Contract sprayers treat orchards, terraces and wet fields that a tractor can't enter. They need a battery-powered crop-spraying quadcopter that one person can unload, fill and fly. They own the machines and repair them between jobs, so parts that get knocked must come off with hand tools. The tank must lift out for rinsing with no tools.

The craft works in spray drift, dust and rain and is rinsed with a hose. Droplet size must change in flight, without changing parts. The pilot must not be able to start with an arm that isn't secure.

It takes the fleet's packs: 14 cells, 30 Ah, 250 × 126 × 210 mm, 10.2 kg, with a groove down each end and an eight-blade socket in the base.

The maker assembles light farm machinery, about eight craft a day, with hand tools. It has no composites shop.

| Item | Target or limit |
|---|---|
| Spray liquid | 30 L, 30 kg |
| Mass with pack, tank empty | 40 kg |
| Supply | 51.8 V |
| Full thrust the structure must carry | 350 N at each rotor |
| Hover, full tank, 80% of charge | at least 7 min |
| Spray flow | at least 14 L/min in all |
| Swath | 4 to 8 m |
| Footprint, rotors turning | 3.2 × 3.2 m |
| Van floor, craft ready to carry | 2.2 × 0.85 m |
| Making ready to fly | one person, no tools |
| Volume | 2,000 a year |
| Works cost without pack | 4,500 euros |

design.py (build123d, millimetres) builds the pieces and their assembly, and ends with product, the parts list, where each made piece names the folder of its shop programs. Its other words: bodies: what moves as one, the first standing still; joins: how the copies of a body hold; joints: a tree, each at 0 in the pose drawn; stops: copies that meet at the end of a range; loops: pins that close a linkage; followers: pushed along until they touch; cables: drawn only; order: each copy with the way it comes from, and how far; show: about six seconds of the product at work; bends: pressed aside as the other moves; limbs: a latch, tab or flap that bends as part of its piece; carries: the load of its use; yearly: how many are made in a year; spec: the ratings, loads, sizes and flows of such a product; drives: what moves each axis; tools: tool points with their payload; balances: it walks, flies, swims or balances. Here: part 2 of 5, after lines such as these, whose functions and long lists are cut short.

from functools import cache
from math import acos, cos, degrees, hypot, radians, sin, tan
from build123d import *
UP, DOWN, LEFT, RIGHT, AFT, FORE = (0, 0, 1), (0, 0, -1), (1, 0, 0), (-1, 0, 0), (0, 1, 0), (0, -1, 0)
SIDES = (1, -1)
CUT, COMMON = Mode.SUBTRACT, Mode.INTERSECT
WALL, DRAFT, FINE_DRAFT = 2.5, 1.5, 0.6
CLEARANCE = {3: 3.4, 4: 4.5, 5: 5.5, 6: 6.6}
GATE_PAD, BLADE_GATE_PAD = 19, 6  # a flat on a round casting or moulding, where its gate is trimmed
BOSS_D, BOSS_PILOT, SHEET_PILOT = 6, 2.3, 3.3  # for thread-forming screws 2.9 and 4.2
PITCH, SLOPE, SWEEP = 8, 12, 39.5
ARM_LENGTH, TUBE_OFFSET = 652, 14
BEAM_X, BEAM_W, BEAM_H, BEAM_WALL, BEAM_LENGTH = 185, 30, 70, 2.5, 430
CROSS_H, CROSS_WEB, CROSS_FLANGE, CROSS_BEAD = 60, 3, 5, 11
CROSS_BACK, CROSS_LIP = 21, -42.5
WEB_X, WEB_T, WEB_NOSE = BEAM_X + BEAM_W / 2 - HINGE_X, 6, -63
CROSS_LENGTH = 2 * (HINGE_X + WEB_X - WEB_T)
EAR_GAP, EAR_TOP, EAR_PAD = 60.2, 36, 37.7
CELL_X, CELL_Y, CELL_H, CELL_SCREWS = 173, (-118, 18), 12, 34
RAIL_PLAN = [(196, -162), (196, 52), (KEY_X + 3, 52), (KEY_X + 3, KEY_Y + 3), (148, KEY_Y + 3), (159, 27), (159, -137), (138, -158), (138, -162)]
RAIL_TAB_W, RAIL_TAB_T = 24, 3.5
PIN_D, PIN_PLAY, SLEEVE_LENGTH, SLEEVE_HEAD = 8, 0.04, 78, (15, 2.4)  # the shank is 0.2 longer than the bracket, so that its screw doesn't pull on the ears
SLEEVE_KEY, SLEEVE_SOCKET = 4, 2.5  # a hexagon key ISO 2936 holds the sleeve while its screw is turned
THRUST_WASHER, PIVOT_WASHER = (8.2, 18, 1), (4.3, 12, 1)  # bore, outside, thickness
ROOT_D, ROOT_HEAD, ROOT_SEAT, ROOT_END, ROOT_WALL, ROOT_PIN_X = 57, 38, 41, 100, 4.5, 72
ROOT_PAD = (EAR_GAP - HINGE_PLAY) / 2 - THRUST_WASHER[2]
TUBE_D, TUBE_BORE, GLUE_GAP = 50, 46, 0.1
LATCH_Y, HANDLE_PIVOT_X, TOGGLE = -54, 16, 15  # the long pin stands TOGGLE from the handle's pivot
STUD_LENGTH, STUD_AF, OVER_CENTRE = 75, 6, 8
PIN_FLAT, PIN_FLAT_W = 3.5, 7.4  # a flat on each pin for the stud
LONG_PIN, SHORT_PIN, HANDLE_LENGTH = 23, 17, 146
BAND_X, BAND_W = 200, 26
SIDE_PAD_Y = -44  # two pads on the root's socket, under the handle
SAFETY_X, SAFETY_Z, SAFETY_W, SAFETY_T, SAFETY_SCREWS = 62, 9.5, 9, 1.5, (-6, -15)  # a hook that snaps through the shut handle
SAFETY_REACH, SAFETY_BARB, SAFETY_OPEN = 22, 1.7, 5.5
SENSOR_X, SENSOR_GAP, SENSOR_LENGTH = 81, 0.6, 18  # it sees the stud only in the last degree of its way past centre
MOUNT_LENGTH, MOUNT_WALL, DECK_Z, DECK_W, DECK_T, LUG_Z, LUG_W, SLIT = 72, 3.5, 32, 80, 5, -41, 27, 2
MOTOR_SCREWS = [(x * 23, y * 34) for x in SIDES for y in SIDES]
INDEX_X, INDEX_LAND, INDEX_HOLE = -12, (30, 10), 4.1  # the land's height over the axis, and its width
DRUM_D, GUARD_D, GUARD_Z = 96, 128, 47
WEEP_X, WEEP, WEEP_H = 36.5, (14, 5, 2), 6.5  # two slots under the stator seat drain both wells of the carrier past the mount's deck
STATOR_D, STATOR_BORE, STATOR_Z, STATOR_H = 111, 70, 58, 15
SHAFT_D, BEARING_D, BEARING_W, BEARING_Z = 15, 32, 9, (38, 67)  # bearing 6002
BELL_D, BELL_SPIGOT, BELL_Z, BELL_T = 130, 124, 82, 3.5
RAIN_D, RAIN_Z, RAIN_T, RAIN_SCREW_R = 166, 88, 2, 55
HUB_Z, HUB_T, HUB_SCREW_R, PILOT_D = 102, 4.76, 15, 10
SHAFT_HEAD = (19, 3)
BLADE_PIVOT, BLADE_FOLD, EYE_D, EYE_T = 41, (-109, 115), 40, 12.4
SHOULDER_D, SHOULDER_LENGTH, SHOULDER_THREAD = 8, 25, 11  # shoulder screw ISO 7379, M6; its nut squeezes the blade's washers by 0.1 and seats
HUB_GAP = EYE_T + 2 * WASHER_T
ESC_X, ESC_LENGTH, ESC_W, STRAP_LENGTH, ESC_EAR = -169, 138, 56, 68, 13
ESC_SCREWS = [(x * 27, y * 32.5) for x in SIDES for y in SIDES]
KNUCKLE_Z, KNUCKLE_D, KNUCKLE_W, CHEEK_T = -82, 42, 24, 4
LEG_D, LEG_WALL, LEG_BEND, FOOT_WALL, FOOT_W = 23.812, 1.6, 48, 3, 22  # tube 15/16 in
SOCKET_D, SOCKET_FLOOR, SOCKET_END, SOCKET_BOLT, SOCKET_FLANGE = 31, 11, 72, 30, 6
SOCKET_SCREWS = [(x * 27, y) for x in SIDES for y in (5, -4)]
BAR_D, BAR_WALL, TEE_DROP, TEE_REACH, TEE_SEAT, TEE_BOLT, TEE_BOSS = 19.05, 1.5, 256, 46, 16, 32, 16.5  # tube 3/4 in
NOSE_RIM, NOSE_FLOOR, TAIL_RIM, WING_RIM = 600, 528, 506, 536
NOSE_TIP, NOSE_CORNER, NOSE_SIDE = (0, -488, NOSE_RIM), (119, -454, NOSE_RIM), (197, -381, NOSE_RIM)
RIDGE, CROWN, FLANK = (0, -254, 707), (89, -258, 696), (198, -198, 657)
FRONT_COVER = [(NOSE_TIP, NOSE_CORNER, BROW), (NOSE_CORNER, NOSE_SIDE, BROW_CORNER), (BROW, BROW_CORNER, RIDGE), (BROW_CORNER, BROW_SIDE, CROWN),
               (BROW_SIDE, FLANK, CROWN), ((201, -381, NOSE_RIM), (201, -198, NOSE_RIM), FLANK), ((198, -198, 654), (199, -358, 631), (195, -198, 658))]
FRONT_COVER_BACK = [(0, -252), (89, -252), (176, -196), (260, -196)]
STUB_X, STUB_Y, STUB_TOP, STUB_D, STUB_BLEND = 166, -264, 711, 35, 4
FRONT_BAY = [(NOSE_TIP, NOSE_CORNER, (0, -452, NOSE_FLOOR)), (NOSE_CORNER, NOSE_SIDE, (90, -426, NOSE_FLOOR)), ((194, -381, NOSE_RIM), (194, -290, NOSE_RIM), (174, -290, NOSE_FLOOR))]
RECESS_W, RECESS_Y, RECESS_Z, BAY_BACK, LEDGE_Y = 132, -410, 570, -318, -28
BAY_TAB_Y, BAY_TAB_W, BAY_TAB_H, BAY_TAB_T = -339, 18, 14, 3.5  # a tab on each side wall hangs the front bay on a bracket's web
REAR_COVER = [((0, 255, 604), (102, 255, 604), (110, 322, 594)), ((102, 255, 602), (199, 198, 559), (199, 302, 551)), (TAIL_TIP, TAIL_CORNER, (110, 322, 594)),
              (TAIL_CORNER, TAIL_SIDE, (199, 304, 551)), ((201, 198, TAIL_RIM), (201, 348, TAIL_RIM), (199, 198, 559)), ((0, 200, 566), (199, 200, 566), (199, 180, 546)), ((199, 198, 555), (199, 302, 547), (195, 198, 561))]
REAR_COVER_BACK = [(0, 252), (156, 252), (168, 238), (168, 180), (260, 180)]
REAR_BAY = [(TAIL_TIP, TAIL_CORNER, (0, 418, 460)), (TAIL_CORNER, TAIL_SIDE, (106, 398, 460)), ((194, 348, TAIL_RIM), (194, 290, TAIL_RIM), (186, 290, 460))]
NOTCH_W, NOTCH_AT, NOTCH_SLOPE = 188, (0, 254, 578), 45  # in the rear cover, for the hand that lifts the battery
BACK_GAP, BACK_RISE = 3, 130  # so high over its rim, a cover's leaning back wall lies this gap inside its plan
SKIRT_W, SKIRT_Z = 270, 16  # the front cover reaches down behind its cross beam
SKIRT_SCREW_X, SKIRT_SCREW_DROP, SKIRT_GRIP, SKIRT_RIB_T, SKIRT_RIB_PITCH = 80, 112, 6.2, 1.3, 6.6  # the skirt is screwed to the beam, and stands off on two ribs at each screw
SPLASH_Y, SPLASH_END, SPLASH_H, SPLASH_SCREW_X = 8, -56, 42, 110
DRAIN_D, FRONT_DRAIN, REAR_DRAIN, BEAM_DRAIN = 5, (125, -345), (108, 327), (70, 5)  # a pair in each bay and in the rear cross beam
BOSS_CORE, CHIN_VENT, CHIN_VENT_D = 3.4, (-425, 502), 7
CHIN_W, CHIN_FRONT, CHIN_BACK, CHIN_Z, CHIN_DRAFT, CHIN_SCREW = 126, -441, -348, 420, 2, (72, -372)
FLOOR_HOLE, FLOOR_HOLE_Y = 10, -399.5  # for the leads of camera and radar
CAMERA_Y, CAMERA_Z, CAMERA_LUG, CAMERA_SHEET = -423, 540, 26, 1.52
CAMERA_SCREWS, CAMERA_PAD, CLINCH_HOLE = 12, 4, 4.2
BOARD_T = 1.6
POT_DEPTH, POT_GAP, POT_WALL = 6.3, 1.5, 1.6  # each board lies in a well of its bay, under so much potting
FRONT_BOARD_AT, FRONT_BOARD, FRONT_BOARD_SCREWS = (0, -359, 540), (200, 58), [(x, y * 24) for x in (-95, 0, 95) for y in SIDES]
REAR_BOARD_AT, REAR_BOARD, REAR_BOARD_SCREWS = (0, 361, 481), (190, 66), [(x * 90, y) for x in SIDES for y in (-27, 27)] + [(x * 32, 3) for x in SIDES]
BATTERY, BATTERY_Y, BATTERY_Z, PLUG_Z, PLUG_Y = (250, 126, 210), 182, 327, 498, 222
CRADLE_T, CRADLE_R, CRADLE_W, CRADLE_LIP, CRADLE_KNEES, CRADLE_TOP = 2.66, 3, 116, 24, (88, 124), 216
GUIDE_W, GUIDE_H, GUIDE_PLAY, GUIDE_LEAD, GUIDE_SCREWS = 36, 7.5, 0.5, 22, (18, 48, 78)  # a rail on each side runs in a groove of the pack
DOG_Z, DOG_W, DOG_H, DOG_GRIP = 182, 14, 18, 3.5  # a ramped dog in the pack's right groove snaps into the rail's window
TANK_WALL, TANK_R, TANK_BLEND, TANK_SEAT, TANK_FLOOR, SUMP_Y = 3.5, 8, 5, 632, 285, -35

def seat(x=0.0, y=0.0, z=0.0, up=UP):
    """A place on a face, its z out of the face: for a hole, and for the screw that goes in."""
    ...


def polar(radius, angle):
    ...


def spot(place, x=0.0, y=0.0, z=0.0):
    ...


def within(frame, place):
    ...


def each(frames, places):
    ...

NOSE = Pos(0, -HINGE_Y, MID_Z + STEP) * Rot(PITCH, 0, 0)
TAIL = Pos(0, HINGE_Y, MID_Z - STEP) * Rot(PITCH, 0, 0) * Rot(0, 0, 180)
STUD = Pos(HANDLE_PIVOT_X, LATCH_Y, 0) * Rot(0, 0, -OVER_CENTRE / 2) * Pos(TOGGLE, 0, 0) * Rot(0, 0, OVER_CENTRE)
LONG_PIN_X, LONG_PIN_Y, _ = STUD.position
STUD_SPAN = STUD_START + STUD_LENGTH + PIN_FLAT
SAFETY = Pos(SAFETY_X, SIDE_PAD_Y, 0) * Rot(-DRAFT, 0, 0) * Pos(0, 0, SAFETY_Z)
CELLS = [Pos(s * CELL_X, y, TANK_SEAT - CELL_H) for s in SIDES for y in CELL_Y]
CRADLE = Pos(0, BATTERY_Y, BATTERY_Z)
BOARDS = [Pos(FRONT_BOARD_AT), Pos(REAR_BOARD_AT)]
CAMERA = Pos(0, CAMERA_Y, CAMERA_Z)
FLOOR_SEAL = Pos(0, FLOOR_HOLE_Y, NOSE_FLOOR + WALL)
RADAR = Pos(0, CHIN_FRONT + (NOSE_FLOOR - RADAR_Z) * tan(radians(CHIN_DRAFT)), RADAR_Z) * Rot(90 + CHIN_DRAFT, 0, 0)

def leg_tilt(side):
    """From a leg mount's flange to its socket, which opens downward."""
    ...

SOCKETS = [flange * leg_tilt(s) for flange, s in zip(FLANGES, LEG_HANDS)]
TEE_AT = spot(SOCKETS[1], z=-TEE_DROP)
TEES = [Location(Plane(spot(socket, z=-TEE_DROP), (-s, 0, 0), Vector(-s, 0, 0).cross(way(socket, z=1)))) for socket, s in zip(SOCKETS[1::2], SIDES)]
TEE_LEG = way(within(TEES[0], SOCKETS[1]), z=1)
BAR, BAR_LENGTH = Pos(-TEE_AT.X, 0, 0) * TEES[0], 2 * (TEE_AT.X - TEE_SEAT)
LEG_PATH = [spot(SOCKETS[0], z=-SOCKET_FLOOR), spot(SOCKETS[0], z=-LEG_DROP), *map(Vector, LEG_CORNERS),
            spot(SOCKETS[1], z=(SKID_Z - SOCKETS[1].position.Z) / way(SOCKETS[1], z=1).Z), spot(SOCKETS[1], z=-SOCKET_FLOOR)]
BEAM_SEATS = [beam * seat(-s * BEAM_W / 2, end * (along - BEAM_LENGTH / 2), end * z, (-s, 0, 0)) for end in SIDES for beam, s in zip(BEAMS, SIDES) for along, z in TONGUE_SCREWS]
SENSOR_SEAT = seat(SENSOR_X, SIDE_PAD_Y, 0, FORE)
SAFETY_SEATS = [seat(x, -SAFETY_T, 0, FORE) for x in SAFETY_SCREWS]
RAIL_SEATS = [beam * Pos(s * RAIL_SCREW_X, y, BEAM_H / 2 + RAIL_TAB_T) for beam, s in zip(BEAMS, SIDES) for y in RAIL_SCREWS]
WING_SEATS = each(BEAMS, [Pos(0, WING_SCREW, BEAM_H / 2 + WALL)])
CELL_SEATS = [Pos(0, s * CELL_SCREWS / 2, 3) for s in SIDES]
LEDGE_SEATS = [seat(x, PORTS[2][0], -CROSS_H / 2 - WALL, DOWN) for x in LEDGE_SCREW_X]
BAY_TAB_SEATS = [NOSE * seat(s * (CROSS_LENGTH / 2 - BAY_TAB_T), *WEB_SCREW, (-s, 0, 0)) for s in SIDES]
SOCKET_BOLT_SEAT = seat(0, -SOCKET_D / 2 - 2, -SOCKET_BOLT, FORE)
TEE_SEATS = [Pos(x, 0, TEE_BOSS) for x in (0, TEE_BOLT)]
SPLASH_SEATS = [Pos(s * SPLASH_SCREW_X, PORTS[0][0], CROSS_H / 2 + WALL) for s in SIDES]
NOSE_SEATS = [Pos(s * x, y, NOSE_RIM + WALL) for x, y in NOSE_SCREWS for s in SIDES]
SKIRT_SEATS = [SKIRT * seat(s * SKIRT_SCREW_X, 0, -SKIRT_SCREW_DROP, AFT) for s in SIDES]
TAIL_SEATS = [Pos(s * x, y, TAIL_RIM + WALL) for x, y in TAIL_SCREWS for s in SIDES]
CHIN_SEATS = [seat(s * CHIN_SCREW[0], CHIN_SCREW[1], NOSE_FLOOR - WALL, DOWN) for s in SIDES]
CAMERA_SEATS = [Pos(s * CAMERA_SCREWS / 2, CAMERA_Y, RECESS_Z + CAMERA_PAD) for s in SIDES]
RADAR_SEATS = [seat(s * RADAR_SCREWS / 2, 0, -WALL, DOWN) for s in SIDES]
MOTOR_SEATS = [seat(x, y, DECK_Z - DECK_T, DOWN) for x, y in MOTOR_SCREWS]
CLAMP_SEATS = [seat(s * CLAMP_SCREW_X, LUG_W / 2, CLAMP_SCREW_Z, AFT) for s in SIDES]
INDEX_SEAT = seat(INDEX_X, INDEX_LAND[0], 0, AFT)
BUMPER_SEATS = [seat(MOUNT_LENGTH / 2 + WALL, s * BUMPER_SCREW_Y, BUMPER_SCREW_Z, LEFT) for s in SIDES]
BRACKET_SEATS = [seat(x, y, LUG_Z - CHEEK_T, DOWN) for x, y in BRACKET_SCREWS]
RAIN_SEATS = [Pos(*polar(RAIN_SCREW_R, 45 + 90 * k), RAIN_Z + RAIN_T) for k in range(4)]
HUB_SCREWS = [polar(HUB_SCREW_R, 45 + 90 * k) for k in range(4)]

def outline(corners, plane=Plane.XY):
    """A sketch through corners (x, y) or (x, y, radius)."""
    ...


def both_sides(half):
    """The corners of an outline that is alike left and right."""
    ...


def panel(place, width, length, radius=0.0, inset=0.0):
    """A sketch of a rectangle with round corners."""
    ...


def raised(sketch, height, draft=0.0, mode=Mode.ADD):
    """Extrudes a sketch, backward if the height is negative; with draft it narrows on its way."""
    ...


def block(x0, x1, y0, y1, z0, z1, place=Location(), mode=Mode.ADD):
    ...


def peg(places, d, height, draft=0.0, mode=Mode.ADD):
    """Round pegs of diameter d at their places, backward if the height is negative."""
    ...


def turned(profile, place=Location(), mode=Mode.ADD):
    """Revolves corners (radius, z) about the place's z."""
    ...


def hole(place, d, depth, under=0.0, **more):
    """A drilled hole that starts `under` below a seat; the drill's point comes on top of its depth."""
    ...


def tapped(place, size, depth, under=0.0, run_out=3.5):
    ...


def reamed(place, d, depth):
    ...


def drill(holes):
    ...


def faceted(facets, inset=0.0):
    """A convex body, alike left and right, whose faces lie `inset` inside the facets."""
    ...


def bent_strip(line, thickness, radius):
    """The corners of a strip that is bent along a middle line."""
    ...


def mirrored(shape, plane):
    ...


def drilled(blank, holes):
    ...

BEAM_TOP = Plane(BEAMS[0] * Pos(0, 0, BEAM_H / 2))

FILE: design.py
def rail_body(inset):
    with BuildPart() as part:
        with BuildSketch(Plane.XY.offset(TANK_SEAT - CELL_H - inset)) as plan:
            Polygon(*RAIL_PLAN, align=None)
            offset(amount=-0.5 - inset, kind=Kind.INTERSECTION)
        raised(plan.sketch, -70, -FINE_DRAFT)
    return part.part


@cache
def make_left_tank_rail():
    """Levels the sloping beam for two load cells; its wings guide the tank's corners."""
    with BuildPart() as part:
        add(rail_body(0))
        for place, s in zip(RAIL_SEATS[:2], SIDES):
            raised(panel(place * Pos(3, s * 6, -RAIL_TAB_T), RAIL_TAB_W, 26, 3), RAIL_TAB_T, SLOPE + 2)
        add(rail_body(WALL), mode=CUT)
        tops = each(CELLS[:2], [p * Pos(0, 0, -3) for p in CELL_SEATS])
        for cell in CELLS[:2]:
            raised(panel(cell * Pos(4.5, 0, -1), 33, 3), -60, FINE_DRAFT)
        peg(tops, BOSS_D, -9, FINE_DRAFT)
        peg(tops, BOSS_PILOT, -7.5, mode=CUT)
        split(bisect_by=BEAM_TOP)
        peg([Pos(spot(p, z=-RAIL_TAB_T / 2)) * Pos(0, 0, 4) for p in RAIL_SEATS[:2]], 4, -8, 1, CUT)
    return part.part


def make_right_tank_rail():
    return mirrored(make_left_tank_rail(), Plane.YZ)


CRADLE_X = BEAM_X - BEAM_W / 2 - CRADLE_T / 2
CRADLE_SIDE = [(BATTERY[0] / 2 + 2.5, -CRADLE_T / 2), (BATTERY[0] / 2 + 2.5, CRADLE_KNEES[0]), (CRADLE_X, CRADLE_KNEES[1]), (CRADLE_X, CRADLE_TOP)]
CRADLE_END = [(BATTERY[1] / 2 + 2.5, -CRADLE_T / 2), (BATTERY[1] / 2 + 2.5, CRADLE_LIP)]
CRADLE_LIP_W, CRADLE_WINDOW = 200, (170, 64, 12)
GUIDE_X = CRADLE_SIDE[0][0] - CRADLE_T / 2
GUIDES = [Location(Plane((s * GUIDE_X, 0, 0), (0, -s, 0), (-s, 0, 0))) for s in SIDES]  # y up, z toward the pack
GUIDE_SEATS = [Pos(0, y, WALL) for y in GUIDE_SCREWS]
CRADLE_HOLES, CRADLE_HOLE_D = [within(CRADLE, p).position for p in BEAM_SEATS[8:12]], 7


def make_battery_cradle():
    with BuildPart() as part:
        for half, plane, width in ((CRADLE_SIDE, Plane.XZ, CRADLE_W), (CRADLE_END, Plane.YZ, CRADLE_LIP_W)):
            extrude(outline(bent_strip(both_sides(half[::-1]), CRADLE_T, CRADLE_R), plane), width / 2, both=True)
        raised(panel(Location(), *CRADLE_WINDOW), -CRADLE_T, mode=CUT)
        peg([seat(BEAM_X, p.Y, p.Z, RIGHT) for p in CRADLE_HOLES], CRADLE_HOLE_D, 2 * BEAM_X, mode=CUT)
        peg(each(GUIDES, GUIDE_SEATS), CLEARANCE[4], -WALL - CRADLE_T, mode=CUT)
        split(bisect_by=Plane(Pos(0, -CRADLE_W / 2, CRADLE_TOP) * Rot(-SLOPE, 0, 0)), keep=Keep.BOTTOM)
    return part.part


def make_battery_guide():
    """A channel with a pointed top. Above the cradle's knee it is a spring: a thumb pushes it off the pack's dog with 20 N."""
    half, top = GUIDE_W / 2, BATTERY[2]
    with BuildPart() as part:
        for inset, mode in ((0, Mode.ADD), (WALL, CUT)):
            plan = [(half - inset, 6 - inset), (half - inset, top - GUIDE_LEAD, 10), (half - 8 - 1.4 * inset, top + inset)]
            raised(outline(both_sides(plan), Plane.XY.offset(inset)), GUIDE_H, -1 if inset else 1, mode)
        split(bisect_by=Plane((0, top - GUIDE_LEAD, GUIDE_H), z_dir=(0, GUIDE_H - WALL - 0.5, GUIDE_LEAD)), keep=Keep.BOTTOM)
        raised(panel(Pos(0, DOG_Z - DOG_H / 2 - GUIDE_PLAY), DOG_W + 3, DOG_H + 2 * GUIDE_PLAY, 1), WALL, -FINE_DRAFT, CUT)
        peg(GUIDE_SEATS, CLEARANCE[4], -WALL, mode=CUT)
    return part.part


# ---------------------------------------------------------------- landing gear

FLANGE = leg_tilt(1).inverse()
SOCKET_BORE = 24
LEG_MOUNT_HOLES = ([hole(seat(z=-SOCKET_END, up=DOWN), SOCKET_BORE, SOCKET_END - SOCKET_FLOOR, countersink=SOCKET_BORE + 1)]
                   + [hole(FLANGE * Pos(x, y, 0), CLEARANCE[4], SOCKET_FLANGE + 2) for x, y in SOCKET_SCREWS]
                   + [hole(SOCKET_BOLT_SEAT, 4.2, 12, -1), tapped(SOCKET_BOLT_SEAT, 4, 17, 22)])


def leg_mount_casting():
    """Drawn along its socket."""
    with BuildPart() as part:
        raised(panel(Pos(0, -1, 15), 67, 40, 6), -40, FINE_DRAFT)
        split(bisect_by=Plane(FLANGE).offset(-SOCKET_FLANGE))
        peg(Pos(0, 0, -SOCKET_END), SOCKET_D, SOCKET_END + 8, -FINE_DRAFT)
        raised(panel(Pos(0, 0, 8), 10, SOCKET_D + 4 + 2 * (SOCKET_BOLT + 4) * tan(radians(FINE_DRAFT)), 1), -SOCKET_BOLT - 15, FINE_DRAFT)
        split(bisect_by=Plane(FLANGE), keep=Keep.BOTTOM)
        peg(Pos(0, 0, -SOCKET_END), SOCKET_BORE - 0.6, SOCKET_END + 8, FINE_DRAFT, CUT)  # the drill leaves a shoulder for the leg
    return part.part


@cache
def make_leg_mount_a():
    return drilled(leg_mount_casting(), LEG_MOUNT_HOLES)


def make_leg_mount_b():
    return mirrored(make_leg_mount_a(), Plane.YZ)


LEG_HOLES = [hole(p, 4.2, LEG_D + 5, 4) for p in (SOCKETS[0] * SOCKET_BOLT_SEAT, SOCKETS[1] * SOCKET_BOLT_SEAT, TEES[0] * TEE_SEATS[0])]


@cache
def make_left_leg():
    with BuildPart() as part:
        with BuildLine() as path:
            last = LEG_PATH[0]
            for before, corner, after in zip(LEG_PATH, LEG_PATH[1:], LEG_PATH[2:]):
                coming, going = (corner - before).normalized(), (after - corner).normalized()
                reach = LEG_BEND * tan(radians(coming.get_angle(going) / 2))
                Line(last, corner - coming * reach)
                last = corner + going * reach
                TangentArc(corner - coming * reach, last, tangent=coming)
            Line(last, LEG_PATH[-1])
        with BuildSketch(Plane(LEG_PATH[0], z_dir=LEG_PATH[1] - LEG_PATH[0])):
            Circle(LEG_D / 2)
            Circle(LEG_D / 2 - LEG_WALL, mode=CUT)
        sweep(path=path.wire())
        drill(LEG_HOLES)
    return part.part


def make_right_leg():
    return mirrored(make_left_leg(), Plane.YZ)


BAR_HOLES = [hole(Pos(s * (TEE_AT.X - TEE_BOLT), 0, BAR_D / 2), 4.2, BAR_D + 3) for s in SIDES]


def make_crossbar():
    with BuildPart() as part:
        with BuildSketch(Plane.YZ):
            Circle(BAR_D / 2)
            Circle(BAR_D / 2 - BAR_WALL, mode=CUT)
        extrude(amount=BAR_LENGTH / 2, both=True)
        drill(BAR_HOLES)
    return part.part


TEE_RING, TEE_WALL, TEE_GAP = 40, 3.2, 0.8


def tee_tubes():
    with BuildPart() as part:
        peg(seat(up=TEE_LEG) * Pos(0, 0, -2 * TEE_RING), LEG_D, 4 * TEE_RING)
        peg(seat(up=LEFT), BAR_D, 2 * TEE_REACH)
    return part.part


@cache
def make_tee_half_a():
    """One of the two shells that two bolts draw shut round the leg and the crossbar."""
    ring, socket, end = seat(up=TEE_LEG), seat(up=LEFT), TEE_RING / 2
    with BuildPart() as part:
        peg(ring * Pos(0, 0, -end), LEG_D + 2 * TEE_WALL, TEE_RING)
        peg(socket, BAR_D + 2 * TEE_WALL, TEE_REACH)
        for out, reach in ((TEE_LEG, end), (-TEE_LEG, end), (Vector(LEFT), TEE_REACH)):
            split(bisect_by=Plane(out * reach, z_dir=out + Vector(UP) * tan(radians(1))), keep=Keep.BOTTOM)
        peg(TEE_SEATS, 10, -9, -3)
        add(tee_tubes(), mode=CUT)
        peg(TEE_SEATS, 4.2, -TEE_BOSS, -1, CUT)
        split(bisect_by=Plane.XY.offset(TEE_GAP / 2))
    return part.part


def make_tee_half_b():
    return mirrored(make_tee_half_a(), Plane.XY)


RING_LUG = 4  # half the width over a clamp ring's lugs


def ring_seat(bore, wall):
    return seat(bore / 2 + wall + 4, RING_LUG, 0, AFT)


def ring_holes(bore, wall):
    return [hole(ring_seat(bore, wall), 3.1, RING_LUG + 0.5), hole(ring_seat(bore, wall), BOSS_PILOT, 6, RING_LUG)]


def clamp_ring(bore, wall, width):
    """A slit ring with two lugs for a screw."""
    with BuildPart() as part:
        for s in SIDES:
            peg(Location(), bore + 2 * wall, s * width / 2, 1)
            raised(panel(Pos(bore / 2 + wall + 2, 0), 13, 2 * RING_LUG), s * 6, FINE_DRAFT)
        for s in SIDES:
            peg(Location(), bore, s * width / 2, -1, CUT)
            raised(panel(Pos(bore / 2 + 6, 0, s * width / 2), 24, 1.8), -s * width / 2, 1, CUT)
    return part.part


FOOT, BAND = (LEG_D, FOOT_WALL), (TUBE_D, 1.6)


def make_foot():
    return drilled(clamp_ring(*FOOT, FOOT_W), ring_holes(*FOOT))


def make_wear_band():
    return drilled(clamp_ring(*BAND, BAND_W), ring_holes(*BAND))


# ---------------------------------------------------------------- covers and bays

def screw_wells(seats, inset):
    """Scallops in a cover for its screws' heads."""
    peg([p * Pos(0, 0, -inset) for p in seats], 7 + 2 * inset, 70, -1, CUT)


def front_cover_body(inset):
    with BuildPart() as part:
        add(faceted(FRONT_COVER, inset))
        with BuildSketch(Plane.XY.offset(NOSE_RIM + BACK_RISE)) as tank_room:
            Polygon(*both_sides([*FRONT_COVER_BACK[1:], (260, 200)]), align=None)
            offset(amount=inset + BACK_GAP, kind=Kind.INTERSECTION)
        raised(tank_room.sketch, -150, DRAFT, CUT)
        block(-300, 300, -600, FLANK[1] + 10, NOSE_RIM - 10, 900, mode=COMMON)
        r, top = STUB_D / 2 - inset, STUB_TOP - inset
        for s in SIDES:
            turned([(0, top - 80), (r + 4.5, top - 80), (r, top, 4 - inset), (0, top)], Pos(s * STUB_X, STUB_Y, 0))
            fillet(part.edges(Select.NEW), STUB_BLEND + inset)
        screw_wells(NOSE_SEATS, inset)
    return part.part


def under_front_cover():
    """All that lies under the rim, which steps up over the hinge brackets."""
    over = [spot(NOSE, 0, y, EAR_PAD + 1) for y in (WEB_NOSE - 4, 300)]
    with BuildPart() as part:
        extrude(outline([(-700, 400), (-700, NOSE_RIM), (NOSE_SIDE[1] + 3, NOSE_RIM), *[(p.Y, p.Z) for p in over], (over[1].Y, 400)], Plane.YZ), 400, both=True)
        raised(panel(NOSE * Pos(0, CROSS_BACK + 49, SKIRT_Z), SKIRT_W, 100), EAR_PAD, -PITCH - 2, CUT)
    return part.part


FRONT_COVER_HOLES = [hole(p, CLEARANCE[4], WALL + 2) for p in SKIRT_SEATS]


def front_cover_moulding():
    with BuildPart() as part:
        add(front_cover_body(0))
        add(front_cover_body(WALL), mode=CUT)
        with BuildPart():
            for x, y in both_sides([(SKIRT_SCREW_X + s * SKIRT_RIB_PITCH / 2, FRONT_COVER_BACK[0][1]) for s in SIDES]):
                raised(panel(Pos(x, y, NOSE_RIM + 5), SKIRT_RIB_T, 16), BACK_RISE, -FINE_DRAFT)
            add(front_cover_body(WALL / 2), mode=COMMON)
            split(bisect_by=Plane(NOSE * seat(y=CROSS_BACK, up=AFT)))
        add(under_front_cover(), mode=CUT)
        peg(NOSE_SEATS, 3.3, -WALL, mode=CUT)
    return part.part


def make_front_cover():
    return drilled(front_cover_moulding(), FRONT_COVER_HOLES)


def front_bay_body(inset):
    with BuildPart() as part:
        add(faceted(FRONT_BAY, inset + 1))
        split(bisect_by=Plane.XY.offset(NOSE_FLOOR + inset))
        under = [spot(NOSE, 0, y, inset - CROSS_H / 2 - WALL) for y in (CROSS_LIP - 4 - inset, 400)]
        extrude(outline([(BAY_BACK - 3 - inset, NOSE_FLOOR - 5), *[(p.Y, p.Z) for p in under], (under[1].Y, NOSE_FLOOR - 5)], Plane.YZ), 300, both=True, mode=CUT)
        raised(panel(Pos(0, RECESS_Y - 60, RECESS_Z + inset), RECESS_W, 120, 6, -inset), -60, -2, CUT)
    return part.part


def over_bay(end, rim):
    """All that lies above a bay's rim, and the room of its cross beam."""
    with BuildPart() as part:
        block(-400, 400, -700, 700, rim, 1100)
        extrude(outline([(CROSS_LIP - 0.5, -CROSS_H / 2), (LEDGE_Y, -CROSS_H / 2), (LEDGE_Y + 1, -CROSS_H / 2 - WALL - 1), (500, -CROSS_H / 2 - WALL - 1), (500, 120), (CROSS_LIP - 30, 120)],
                        Plane(end * Location(Plane.YZ))), 400, both=True)
    return part.part


def potting_well(board, size, gap, draft=FINE_DRAFT):
    with BuildPart() as part:
        raised(panel(board * Pos(0, 0, BOARD_T + POT_DEPTH + 0.5), *size, 3, -gap), -45, draft)
    return part.part


def bay(body, end, rim, cover_seats, board, size, screws, drain):
    """The shell of an electronics bay, with its ledge under the cross beam, the bosses for cover and board, the potting's well and two drains."""
    with BuildPart() as part:
        add(body(0))
        add(body(WALL), mode=CUT)
        tops = [p * Pos(0, 0, -WALL) for p in cover_seats] + [board * Pos(x, y) for x, y in screws]
        with BuildPart():
            add(potting_well(board, size, POT_GAP + POT_WALL, -FINE_DRAFT))
            add(potting_well(board, size, POT_GAP), mode=CUT)
            peg(tops, BOSS_D, -45, -FINE_DRAFT)
            add(body(WALL / 2), mode=COMMON)
        peg(tops, BOSS_PILOT, -8.5, mode=CUT)
        add(over_bay(end, rim), mode=CUT)
        peg([Pos(spot(end * p, z=-WALL / 2)) * Pos(0, 0, -3) for p in LEDGE_SEATS], 4.9, 6, 1, CUT)
        peg([Pos(x, y, board.position.Z) for x, y in both_sides([drain])], DRAIN_D, -30, FINE_DRAFT, CUT)
    return part.part


def chin_bosses():
    with BuildPart() as part:
        peg(each(CHIN_SEATS, [Pos(0, 0, -WALL)]), BOSS_D, -11, FINE_DRAFT)
    return part.part


FRONT_BAY_HOLES = [hole(p, CLEARANCE[4], BAY_TAB_T + 2) for p in BAY_TAB_SEATS]


def front_bay_moulding():
    with BuildPart() as part:
        add(bay(front_bay_body, NOSE, NOSE_RIM, NOSE_SEATS, BOARDS[0], FRONT_BOARD, FRONT_BOARD_SCREWS, FRONT_DRAIN))
        for s in SIDES:
            raised(panel(Pos(s * (CROSS_LENGTH - BAY_TAB_T) / 2, BAY_TAB_Y, NOSE_RIM), BAY_TAB_T, BAY_TAB_W, 1), BAY_TAB_H, FINE_DRAFT)
        add(chin_bosses())
        peg(CHIN_SEATS, BOSS_PILOT, -WALL - 9, mode=CUT)
        peg(CAMERA_SEATS, 7, 1 - CAMERA_PAD, -3)
        peg(CAMERA_SEATS, CLEARANCE[3] + 0.1, -CAMERA_PAD, 1, CUT)
        peg(FLOOR_SEAL, FLOOR_HOLE, -WALL, mode=CUT)
        peg([p * Pos(0, 0, -WALL - 10.5) for p in NOSE_SEATS[:2]], BOSS_CORE, -20, -FINE_DRAFT, CUT)
    return part.part


def make_front_bay():
    return drilled(front_bay_moulding(), FRONT_BAY_HOLES)


def rear_bay_body(inset):
    with BuildPart() as part:
        add(faceted(REAR_BAY, inset + 1))
        split(bisect_by=Plane(TAIL).offset(inset - CROSS_H / 2 - WALL))
    return part.part


def make_rear_bay():
    return bay(rear_bay_body, TAIL, TAIL_RIM, TAIL_SEATS, BOARDS[1], REAR_BOARD, REAR_BOARD_SCREWS, REAR_DRAIN)


def rear_cover_body(inset):
    with BuildPart() as part:
        add(faceted(REAR_COVER, inset))
        with BuildSketch(Plane.XY.offset(TAIL_RIM + BACK_RISE)) as battery_room:
            Polygon(*both_sides([*REAR_COVER_BACK[1:], (260, -200)]), align=None)
            offset(amount=inset + BACK_GAP, kind=Kind.INTERSECTION)
        raised(battery_room.sketch, -150, DRAFT, CUT)
        split(bisect_by=Plane.XY.offset(TAIL_RIM - 10))
        screw_wells(TAIL_SEATS, inset)
        raised(panel(Pos(NOTCH_AT) * Rot(NOTCH_SLOPE, 0, 0) * Pos(0, 0, -inset), NOTCH_W + 2 * inset, 120), 40, -10, CUT)
        with BuildPart(mode=CUT):
            peg([Pos(p.position) * Pos(0, 1, -8) for p in WING_SEATS], 10 + 2 * inset, 60, -4)
            split(bisect_by=BEAM_TOP.offset(WALL - inset))
    return part.part


def under_rear_cover():
    """All that lies under the rim, which steps up over the brackets and the cross beam."""
    with BuildPart() as part:
        block(-400, 400, 0, 700, 300, TAIL_RIM)
        extrude(outline([(0, 400), (0, WING_RIM), (330, WING_RIM), (345, TAIL_RIM + 3), (346, 400)], Plane.YZ), 400, both=True)
        with BuildPart(mode=CUT):
            peg([Pos(p.position) * Pos(0, 1, 6) for p in WING_SEATS], 16, -14, 4)
            split(bisect_by=BEAM_TOP)
    return part.part


def make_rear_cover():
    with BuildPart() as part:
        add(rear_cover_body(0))
        add(rear_cover_body(WALL), mode=CUT)
        add(under_rear_cover(), mode=CUT)
        peg(TAIL_SEATS, 3.3, -WALL, mode=CUT)
        peg([Pos(spot(p, z=-WALL / 2)) * Pos(0, 0, 4) for p in WING_SEATS], 3.8, -8, 1, CUT)
    return part.part


def make_splash_wall():
    """Stands on the rear cross beam and reaches up inside the cover, so that nothing passes under the cover's rim; drawn in the beam's frame."""
    x, top = CROSS_LENGTH / 2 - WALL, Plane.XY.offset(CROSS_H / 2)
    with BuildPart() as part:
        raised(outline(bent_strip(both_sides([(x, SPLASH_END), (x, SPLASH_Y)]), WALL, 3)[::-1], top), SPLASH_H, FINE_DRAFT)
        raised(panel(top.location * Pos(0, SPLASH_Y + 6), 2 * SPLASH_SCREW_X + 16, 12), WALL, DRAFT)
        add(TAIL.inverse() * faceted(REAR_COVER, WALL + 1), mode=COMMON)
        peg(SPLASH_SEATS, CLEARANCE[3], -WALL, mode=CUT)
    return part.part


def chin_body(inset):
    with BuildPart() as part:
        raised(panel(Pos(0, (CHIN_FRONT + CHIN_BACK) / 2, NOSE_FLOOR), CHIN_W, CHIN_BACK - CHIN_FRONT, 9, inset), CHIN_Z - NOSE_FLOOR - 2, CHIN_DRAFT)
        split(bisect_by=Plane(Pos(0, CHIN_FRONT, CHIN_Z) * Rot(SLOPE, 0, 0)).offset(inset))
    return part.part


def over_chin():
    """All that lies above the radar mount's rim, which dips under the camera."""
    with BuildPart() as part:
        extrude(outline([(-600, NOSE_FLOOR - 17), (RECESS_Y - 14, NOSE_FLOOR - 17), (RECESS_Y, NOSE_FLOOR), (-200, NOSE_FLOOR), (-200, 700), (-600, 700)], Plane.YZ), 200, both=True)
    return part.part


CHIN_HOLES = [hole(RADAR * Pos(p.position.X, 0, 0), CLEARANCE[3], 5) for p in RADAR_SEATS] + [hole(seat(s * CHIN_W / 2, *CHIN_VENT, (s, 0, 0)), CHIN_VENT_D, 6) for s in SIDES]


def radar_mount_moulding():
    with BuildPart() as part:
        add(chin_body(0))
        raised(panel(Pos(0, CHIN_SCREW[1], NOSE_FLOOR), 2 * CHIN_SCREW[0] + 14, 20, 5), -WALL, 3)
        add(chin_body(WALL), mode=CUT)
        add(over_chin(), mode=CUT)
        peg(CHIN_SEATS, 3.3, -WALL, mode=CUT)
        peg(Pos(0, FLOOR_HOLE_Y, CHIN_Z), FLOOR_HOLE, 25, mode=CUT)
    return part.part


def make_radar_mount():
    return drilled(radar_mount_moulding(), CHIN_HOLES)


CAMERA_FORK = [((CAMERA_LUG + CAMERA_SHEET) / 2, -7), ((CAMERA_LUG + CAMERA_SHEET) / 2, RECESS_Z - CAMERA_Z - CAMERA_SHEET / 2)]
CAMERA_FORK_W = 16


def make_camera_bracket():
    with BuildPart() as part:
        extrude(outline(bent_strip(both_sides(CAMERA_FORK), CAMERA_SHEET, CAMERA_SHEET), Plane.XZ), CAMERA_FORK_W / 2, both=True)
        peg(seat(CAMERA_LUG, up=RIGHT), CLEARANCE[4], 2 * CAMERA_LUG, mode=CUT)
        peg([within(CAMERA, p) for p in CAMERA_SEATS], CLINCH_HOLE, -CAMERA_PAD - CAMERA_SHEET, mode=CUT)
    return part.part


# ---------------------------------------------------------------- arm hinge and latch

ROOT_AXIS = seat(0, -TUBE_OFFSET, 0, LEFT)
ROOT_TAIL, LUG_SLOT, LUG_R = -24, 9, 7.2
ROOT_PIN_SEAT = 3.98  # for a pin 4 m6, which is glued in with the tube
PIVOT_LAND = 3  # the walls are so much thicker at the pivot
ROOT_NOTCH_X, ROOT_NOTCH_H = -3, 37  # the leads bend round here when the arm is folded
ROOT_POCKETS, ROOT_POCKET = [(x, z) for x in (10, 23) for z in (-16.5, 0, 16.5)], (10, 13.5, 2)
ROOT_HOLES = [dict(reamed(Pos(0, 0, ROOT_PAD), PIN_D, ROOT_D + 5), countersink=PIN_D + 0.8), reamed(Pos(LONG_PIN_X, LONG_PIN_Y, LONG_PIN / 2), PIN_D, LONG_PIN + 4),
              *[reamed(seat(ROOT_PIN_X, -TUBE_OFFSET, s * ROOT_D / 2, (0, 0, s)), ROOT_PIN_SEAT, 8) for s in SIDES],
              tapped(SENSOR_SEAT, 6, 7.5), *[tapped(SAFETY * p, 3, 8.5, SAFETY_T) for p in SAFETY_SEATS]]


def root_notch():
    """Cuts the head's far wall back to a round nose."""
    far, half = ROOT_D / 2 - TUBE_OFFSET, ROOT_WALL / 2
    with BuildPart() as part:
        raised(panel(Plane.YZ.offset(ROOT_NOTCH_X + half - 0.8).location * Pos(far - half, 0), 3 * ROOT_WALL, ROOT_NOTCH_H), ROOT_TAIL, -1)
        peg(Pos(ROOT_NOTCH_X + half, far - half, -ROOT_D), ROOT_WALL + 0.5, 2 * ROOT_D, mode=CUT)
    return part.part

def root_casting():
    """A square head with the heel that stops on the bracket's web, a socket for the tube and a slotted lug for the latch."""
    near, far = -TUBE_OFFSET - ROOT_D / 2, ROOT_D / 2 - TUBE_OFFSET
    heel = Vector((WEB_X - near * sin(radians(SWEEP))) / cos(radians(SWEEP)), near)
    toe = heel + Vector(polar(10, 90 + SWEEP))
    lug, pad_end = both_sides([(LUG_R, -LUG_R, LUG_R - 0.5), (LUG_R, near + 2 - LONG_PIN_Y)]), SAFETY_X + SAFETY_T + 1
    with BuildPart() as part:
        for s in SIDES:
            raised(outline([(heel.X, heel.Y), (ROOT_HEAD, near, 2), (ROOT_HEAD, far, 2), (-13, far, 13), (toe.X, toe.Y)]), s * ROOT_D / 2, 1)
            peg(Pos(0, 0, s * ROOT_D / 2), THRUST_WASHER[1] + 1, s * (ROOT_PAD + 0.6 - ROOT_D / 2), 5)
            raised(outline(lug, Plane(Pos(LONG_PIN_X, LONG_PIN_Y))), s * LONG_PIN / 2, DRAFT)
            raised(panel(STUD * Pos(ROOT_END - LONG_PIN_X - 4.5, STUD_AF / 2 + 4), 6, 8), s * 2.5, DRAFT)  # the stud comes to rest here, past centre
            raised(panel(Pos((LONG_PIN_X + pad_end) / 2, SIDE_PAD_Y + 5), pad_end - LONG_PIN_X, 10), s * (SAFETY_Z + SAFETY_W / 2), DRAFT)
            raised(panel(Pos(SENSOR_X, SIDE_PAD_Y + 2), 12, 4), s * 5.5, DRAFT)
            raised(panel(Pos(ROOT_PIN_X, far - 1), GATE_PAD, 2), s * 3)
        turned([(0, ROOT_HEAD - 1), (ROOT_D / 2 - 0.4, ROOT_HEAD - 1), (ROOT_D / 2 - 0.4, ROOT_END, 1), (0, ROOT_END)], ROOT_AXIS)
        room = ROOT_D / 2 - ROOT_WALL
        half = [(-TUBE_OFFSET - room, room, 5), (-13, room, 4), (-7, room - PIVOT_LAND, 4), (room - TUBE_OFFSET, room - PIVOT_LAND, 4)]
        raised(outline([*half, *[(y, -z, r) for y, z, r in reversed(half)]], Plane.YZ.offset(ROOT_TAIL)), ROOT_HEAD - 3 - ROOT_TAIL, 1, CUT)
        add(root_notch(), mode=CUT)
        for x, z in ROOT_POCKETS:
            raised(panel(Pos(x, far, z) * Rot(-90, 0, 0), *ROOT_POCKET), -1.8, 5, CUT)
        turned([(0, ROOT_HEAD - 3), (TUBE_BORE / 2 - 1.3, ROOT_HEAD - 3), (TUBE_BORE / 2 - 1, ROOT_SEAT + 0.4), (TUBE_D / 2 - 1, ROOT_SEAT + 0.4), (TUBE_D / 2 - 0.2, ROOT_END), (0, ROOT_END)], ROOT_AXIS, CUT)
        raised(panel(Pos(LONG_PIN_X, SIDE_PAD_Y - 20.1) * Rot(90, 0, 0), 20, LUG_SLOT), -20, 1, CUT)
    return part.part


def make_arm_root():
    r = TUBE_D / 2 + GLUE_GAP
    with BuildPart() as part:
        add(root_casting())
        turned([(0, ROOT_SEAT), (r, ROOT_SEAT), (r, ROOT_END - 0.5), (r + 0.5, ROOT_END), (0, ROOT_END)], ROOT_AXIS, CUT)
        peg([seat(z=s * ROOT_PAD, up=(0, 0, s)) for s in SIDES], 2 * THRUST_WASHER[1], 1, mode=CUT)
        drill(ROOT_HOLES)
    return part.part


HANDLE_RIM, HANDLE_FORK, HANDLE_WALL = 7, EAR_GAP / 2 - 0.3, 3.2
SAFETY_WINDOW = (8, SAFETY_W + 1.5)
HANDLE_PIN = spot(Pos(-HANDLE_PIVOT_X, -LATCH_Y) * STUD, STUD_SPAN)
HANDLE_EDGE = [(-30, HANDLE_RIM), (30, HANDLE_RIM), (88, HANDLE_RIM + 4), (108, HANDLE_RIM + 4), (HANDLE_LENGTH + 20, -4)]  # the rim, seen from above
HANDLE_HOLES = [reamed(Pos(0, 0, HANDLE_FORK), PIN_D, 2 * HANDLE_FORK + 4), reamed(Pos(HANDLE_PIN.X, HANDLE_PIN.Y, SHORT_PIN / 2 + 0.5), PIN_D, SHORT_PIN + 5)]


def handle_body(inset):
    """A channel, deep at its pivot and slim at the finger end; both ends are open."""
    fork, slim, past = HANDLE_FORK - inset, SHORT_PIN / 2 + 0.5 - inset, 4 * inset
    side = [(-7 - past, fork), (26 - inset / 5, fork, 12 - inset), (78 - inset / 5, slim, 30 + inset), (HANDLE_LENGTH + past, slim)]
    back = [(-30, inset - 12.5), (30, inset - 12.5), (88, inset - 8.5), (112, inset - 8.5), (HANDLE_LENGTH + 20, inset - 13)]
    with BuildPart() as part:
        raised(outline([*side, *[(c[0], -c[1], *c[2:]) for c in reversed(side)]], Plane.XZ.offset(-HANDLE_RIM - 5)), 28, 1)
        extrude(outline([*back, (HANDLE_LENGTH + 20, 20), (-30, 20)]), 40, both=True, mode=COMMON)
    return part.part


def beside_handle():
    with BuildPart() as part:
        extrude(outline([(-90, HANDLE_RIM), *HANDLE_EDGE[1:], (250, -4), (250, 90), (-90, 90)]), 100, both=True)
    return part.part


def handle_casting():
    with BuildPart() as part:
        add(handle_body(0))
        extrude(outline([(-8, -4), (-8, -13), (1, -13)]), 40, both=True, mode=CUT)
        add(handle_body(HANDLE_WALL), mode=CUT)
        add(beside_handle(), mode=CUT)
        raised(panel(Pos(SAFETY_X - HANDLE_PIVOT_X + SAFETY_WINDOW[0] / 2, -7, SAFETY_Z + 0.5) * Rot(90, 0, 0), *SAFETY_WINDOW), 7, -DRAFT, CUT)
    return part.part


def make_latch_handle():
    return drilled(handle_casting(), HANDLE_HOLES)


SAFETY_HOLES = [hole(p, 3.2, SAFETY_T + 2, -0.5) for p in SAFETY_SEATS]


def safety_catch_moulding():
    """The closing handle pushes the hook aside by its ramp; a thumb on its tip lets the handle go again."""
    t, heel, barb = SAFETY_T, SAFETY_SCREWS[1] - 4.5, -SAFETY_REACH
    shape = [(heel, 0), (heel, -t), (0, -t, 1), (0, barb), (-SAFETY_BARB, barb), (-SAFETY_BARB, barb - 0.6), (0.2, barb - 4.5), (t, barb - 4.5), (t, 0)]
    with BuildPart() as part:
        for s in SIDES:
            raised(outline(shape), s * SAFETY_W / 2, FINE_DRAFT)
    return part.part


def make_safety_catch():
    return drilled(safety_catch_moulding(), SAFETY_HOLES)


PIN_R, PIN_CHAMFER = (PIN_D - PIN_PLAY) / 2, 0.4
SLEEVE_SHANK = SLEEVE_LENGTH - SLEEVE_HEAD[1]
SLEEVE_HOLE = tapped(seat(z=-SLEEVE_SHANK, up=DOWN), 4, 6.2, run_out=1.8)  # it ends inside the ear: the sleeve is solid where the arm shears and bends it
SLEEVE_PILOT = hole(seat(z=SLEEVE_HEAD[1]), SLEEVE_KEY + 0.2, SLEEVE_SOCKET + 1)  # with room for the broach's chips
SLEEVE_FLATS = SLEEVE_KEY + 0.05


def make_pivot_sleeve():
    r, h = SLEEVE_HEAD[0] / 2, SLEEVE_HEAD[1]
    with BuildPart() as part:
        turned([(0, -SLEEVE_SHANK), (PIN_R - PIN_CHAMFER, -SLEEVE_SHANK), (PIN_R, PIN_CHAMFER - SLEEVE_SHANK), (PIN_R, 0), (r, 0), (r, h), (0, h)])
        drill([SLEEVE_HOLE, SLEEVE_PILOT])
        hexagon(Pos(0, 0, h), SLEEVE_FLATS, -SLEEVE_SOCKET, CUT)
    return part.part


LONG_PIN_HOLE, SHORT_PIN_HOLE = tapped(seat(PIN_FLAT, up=LEFT), 4, PIN_D + 2), hole(seat(PIN_FLAT, up=LEFT), 4.2, PIN_D + 2)


def latch_pin(length, cross_hole):
    with BuildPart() as part:
        Cylinder(PIN_R, length, rotation=(0, 0, 90))
        chamfer(part.edges().filter_by(GeomType.CIRCLE), PIN_CHAMFER)
        block(PIN_FLAT, PIN_D, -PIN_D, PIN_D, -PIN_FLAT_W / 2, PIN_FLAT_W / 2, mode=CUT)
        drill([cross_hole])
    return part.part


def make_long_pin():
    return latch_pin(LONG_PIN, LONG_PIN_HOLE)


def make_short_pin():
    return latch_pin(SHORT_PIN, SHORT_PIN_HOLE)


# ---------------------------------------------------------------- motor and propeller

MOUNT_HOLES = ([hole(Pos(x, y, DECK_Z), CLEARANCE[4], DECK_T + 2) for x, y in MOTOR_SCREWS]
               + [h for p in CLAMP_SEATS for h in (hole(p, CLEARANCE[5], LUG_W / 2 + 0.8), tapped(p, 5, LUG_W / 2 + 2, LUG_W / 2))]
               + [tapped(p, 3, 9, WALL) for p in BUMPER_SEATS] + [tapped(p, 3, 13, CHEEK_T) for p in BRACKET_SEATS] + [tapped(INDEX_SEAT, 4, 8)])


def mount_section():
    """A ring between a deck and a lug, with a land for the index screw."""
    with BuildSketch() as section:
        Circle(TUBE_D / 2 + MOUNT_WALL)
        Polygon(*both_sides([(19, 18), (19, DECK_Z - DECK_T - 2), (21, DECK_Z - DECK_T), (DECK_W / 2, DECK_Z - DECK_T), (DECK_W / 2, DECK_Z)]), align=None)
        with Locations((0, LUG_Z + 10)):
            RectangleRounded(LUG_W, 20, 1.5)
        with Locations((INDEX_LAND[0] / 2, 0)):
            RectangleRounded(*INDEX_LAND, 1)
        Circle(TUBE_D / 2, mode=CUT)
    return section.sketch


def make_motor_mount():
    with BuildPart() as part:
        extrude(Plane.YZ * mount_section(), MOUNT_LENGTH / 2, both=True)
        block(-MOUNT_LENGTH, MOUNT_LENGTH, -SLIT / 2, SLIT / 2, LUG_Z, 0, mode=CUT)
        drill(MOUNT_HOLES)
    return part.part


STRAP_HOLES = [tapped(Pos(x, y, -SLIT / 2), 4, 9) for x, y in ESC_SCREWS]


def strap_section():
    with BuildSketch() as section:
        Circle(TUBE_D / 2 + MOUNT_WALL)
        RectangleRounded(2 * ESC_SCREWS[0][1] + 10, 15, 1.5)
        Circle(TUBE_D / 2, mode=CUT)
        with Locations((0, 30 - SLIT / 2)):
            Rectangle(100, 60, mode=CUT)
    return section.sketch


def make_controller_strap():
    with BuildPart() as part:
        extrude(Plane.YZ * strap_section(), STRAP_LENGTH / 2, both=True)
        drill(STRAP_HOLES)
    return part.part


BEARING_TOP = BEARING_Z[1] + BEARING_W
BEARING_SEAT, JOURNAL, SHAFT_SEAT = BEARING_D + 0.02, SHAFT_D + 0.01, SHAFT_D - 0.02  # H7 for the standing rings, k5 for the turning ones, and the shaft's press fit in the bell
STATOR_SEAT, RING_SEAT = STATOR_BORE - 0.04, BELL_SPIGOT - 0.04  # glued
CARRIER_TOP, CARRIER_LIP, STATOR_TOP = BEARING_TOP + 3, 27, STATOR_Z + STATOR_H
CARRIER_HOLES = [tapped(p, 4, 8.5, DECK_T) for p in MOTOR_SEATS]


def carrier_weeps():
    with BuildPart() as part:
        for s in SIDES:
            raised(panel(Pos(s * WEEP_X, 0, DECK_Z), *WEEP), WEEP_H, 5)
    return part.part


def carrier_casting():
    """Bearing tube, stator seat and drum on one floor, with a spoked guard under the windings."""
    floor, bore, tube, seat_r, drum = DECK_Z + 3.5, BEARING_D / 2, BEARING_D / 2 + 3, STATOR_BORE / 2, DRUM_D / 2
    with BuildPart() as part:
        turned([(bore - 0.4, DECK_Z), (drum - 0.5, DECK_Z, 1.5), (drum, GUARD_Z - 3), (GUARD_D / 2 - 0.2, GUARD_Z - 3), (GUARD_D / 2, GUARD_Z), (drum - 2.5, GUARD_Z), (drum - 3.2, floor, 1),
                (seat_r + 2.3, floor, 1), (seat_r + 1.8, STATOR_Z + 0.4), (seat_r + 0.7, STATOR_Z + 0.4), (seat_r + 0.4, STATOR_TOP), (seat_r - 2, STATOR_TOP), (seat_r - 3, floor, 1.5),
                (tube + 1, floor, 1.5), (tube, CARRIER_TOP), (CARRIER_LIP / 2 - 0.6, CARRIER_TOP), (CARRIER_LIP / 2 - 0.4, BEARING_TOP - 0.4), (bore - 1.2, BEARING_TOP - 0.4)])
        peg([Pos(x, y, floor - 1) for x, y in MOTOR_SCREWS], 10.2, GUARD_Z - floor, 1)
        raised(panel(Pos(GUARD_D / 2 - 1, 0, GUARD_Z), 2.2, GATE_PAD), -3, 1)
        for k in range(12):
            raised(outline([(drum + 1.5, -10, 2), (drum + 12.5, -12, 2), (drum + 12.5, 12, 2), (drum + 1.5, 10, 2)], Plane(Rot(0, 0, 30 * k) * Pos(0, 0, GUARD_Z - 3))), 3, 3, CUT)
        add(carrier_weeps(), mode=CUT)
    return part.part


def make_stator_carrier():
    bore, seat_r = BEARING_SEAT / 2, STATOR_SEAT / 2
    with BuildPart() as part:
        add(carrier_casting())
        turned([(0, DECK_Z), (bore + 0.6, DECK_Z), (bore, DECK_Z + 0.6), (bore, BEARING_TOP), (CARRIER_LIP / 2, BEARING_TOP), (CARRIER_LIP / 2, CARRIER_TOP), (0, CARRIER_TOP)], mode=CUT)
        turned([(seat_r, STATOR_Z), (seat_r + 5, STATOR_Z), (seat_r + 5, STATOR_TOP), (seat_r - 0.6, STATOR_TOP), (seat_r, STATOR_TOP - 0.6)], mode=CUT)
        drill(CARRIER_HOLES)
    return part.part


WAVE_H = 2  # a wave spring on the keeper presses the floating lower ring up with 100 N
# Tube, wall and height. The spacer stands between the inner rings, so that the shaft is pressed in against them and not through the balls
SPACER, KEEPER = (19.05, 1.8, BEARING_Z[1] - BEARING_Z[0] - BEARING_W), (31.75, 2, BEARING_Z[0] - DECK_Z - WAVE_H)


def spacer(d, wall, height):
    with BuildPart() as part:
        peg(Location(), d, height)
        peg(Location(), d - 2 * wall, height, mode=CUT)
    return part.part


def make_bearing_spacer():
    return spacer(*SPACER)


def make_bearing_keeper():
    return spacer(*KEEPER)


BELL_HOLES = [tapped(Pos(x, y, HUB_Z), 4, 12) for x, y in HUB_SCREWS] + [tapped(p, 3, 8, RAIN_T) for p in RAIN_SEATS]
SPIGOT_Z, HEAD_Z = BELL_Z - 6.5, HUB_Z - SHAFT_HEAD[1] - 0.3


def bell_casting():
    top, rim, spigot, bore = BELL_Z + BELL_T, BELL_D / 2, BELL_SPIGOT / 2, SHAFT_D / 2
    with BuildPart() as part:
        turned([(0, BEARING_TOP - 0.4), (9.8, BEARING_TOP - 0.4), (11, BELL_Z, 1), (spigot - 3.2, BELL_Z, 1), (spigot - 2.8, SPIGOT_Z), (spigot + 0.4, SPIGOT_Z), (spigot + 0.6, BELL_Z - 0.4),
                (rim, BELL_Z - 0.4), (rim - 0.2, top, 1), (12.5, top), (12, HUB_Z), (0, HUB_Z)])
        peg([Pos(x, y, HUB_Z) for x, y in HUB_SCREWS], 8.5, top - HUB_Z - 1, -DRAFT)
        peg([p * Pos(0, 0, -RAIN_T) for p in RAIN_SEATS], 8, top - RAIN_Z - 1, -3)
        for s in SIDES:
            raised(panel(Pos(s * (rim - 1), 0, BELL_Z - 0.4), 2.2, GATE_PAD), 2.6, 1)
        for k in range(8):
            raised(outline([(25, -6, 3), (47, -15, 3), (47, 15, 3), (25, 6, 3)], Plane(Rot(0, 0, 22.5 + 45 * k) * Pos(0, 0, top))), -BELL_T, 3, CUT)
        turned([(0, BEARING_TOP - 1), (bore - 0.9, BEARING_TOP - 1), (bore - 0.4, HEAD_Z), (SHAFT_HEAD[0] / 2 + 0.3, HEAD_Z), (SHAFT_HEAD[0] / 2 + 0.5, HUB_Z), (0, HUB_Z)], mode=CUT)
    return part.part


def make_bell():
    bore, spigot = SHAFT_SEAT / 2, RING_SEAT / 2
    with BuildPart() as part:
        add(bell_casting())
        turned([(0, BEARING_TOP - 2), (14, BEARING_TOP - 2), (14, BEARING_TOP), (bore, BEARING_TOP), (bore, HUB_Z), (0, HUB_Z)], mode=CUT)
        turned([(spigot - 0.6, SPIGOT_Z), (BELL_D, SPIGOT_Z), (BELL_D, BELL_Z), (spigot, BELL_Z), (spigot, SPIGOT_Z + 0.6)], mode=CUT)
        drill(BELL_HOLES)
    return part.part


SHAFT_END, PILOT_TOP, CLIP_GROOVE = DECK_Z + 2, HUB_Z + HUB_T + 4, (14.3, 1.1)  # groove for a circlip DIN 471
SHAFT_RELIEF = [(JOURNAL / 2 - depth, BEARING_Z[0] + BEARING_W + z) for depth, z in ((0, 1), (0.15, 5), (0.15, SPACER[2] - 5), (0, SPACER[2] - 1))]  # between the bearings


def make_motor_shaft():
    r, groove, head, pilot, low = JOURNAL / 2, CLIP_GROOVE[0] / 2, SHAFT_HEAD[0] / 2, PILOT_D / 2 - 0.05, BEARING_Z[0]
    with BuildPart() as part:
        turned([(0, SHAFT_END), (r - 0.6, SHAFT_END), (r, SHAFT_END + 0.6), (r, low - CLIP_GROOVE[1]), (groove, low - CLIP_GROOVE[1]), (groove, low), (r, low), *SHAFT_RELIEF, (r, HEAD_Z), (head, HEAD_Z),
                (head, HEAD_Z + SHAFT_HEAD[1]), (pilot, HEAD_Z + SHAFT_HEAD[1]), (pilot, PILOT_TOP - 0.6), (pilot - 0.6, PILOT_TOP), (0, PILOT_TOP)])
    return part.part


def make_rain_disc():
    r, top = RAIN_D / 2, RAIN_Z + RAIN_T
    with BuildPart() as part:
        turned([(21, RAIN_Z), (r - 17, RAIN_Z), (r - 2.2, RAIN_Z - 2), (r - 2, RAIN_Z - 4), (r, RAIN_Z - 4), (r - 0.3, top - 2.2, 1), (r - 17, top), (21.1, top)])
        peg(RAIN_SEATS, CLEARANCE[3], -RAIN_T, mode=CUT)
    return part.part


HUB_PLATE = both_sides([(0, -25, 60), (BLADE_PIVOT + 14, -12.5, 13), (BLADE_PIVOT + 14, 12.5, 13), (0, 25, 60)])
HUB_PLATE_HOLES = [(0, 0, PILOT_D + 0.1), *[(x, y, CLEARANCE[4]) for x, y in HUB_SCREWS]]
HUB_PIVOT_HOLES = [reamed(Pos(s * BLADE_PIVOT, 0, HUB_T), SHOULDER_D, HUB_T + 4) for s in SIDES]


def make_hub_plate():
    with BuildPart() as part:
        extrude(outline(HUB_PLATE), HUB_T)
        for x, y, d in HUB_PLATE_HOLES:
            peg(Pos(x, y), d, HUB_T, mode=CUT)
        drill(HUB_PIVOT_HOLES)
    return part.part


HUB_SPACER_D = 38.1  # bar 1 1/2 in
HUB_SPACER_HOLES = [hole(Pos(x, y, HUB_GAP), CLEARANCE[4], HUB_GAP + 2) for x, y in HUB_SCREWS]


def make_hub_spacer():
    with BuildPart() as part:
        peg(Location(), HUB_SPACER_D, HUB_GAP)
        peg(Location(), PILOT_D, HUB_GAP, mode=CUT)
        drill(HUB_SPACER_HOLES)
    return part.part
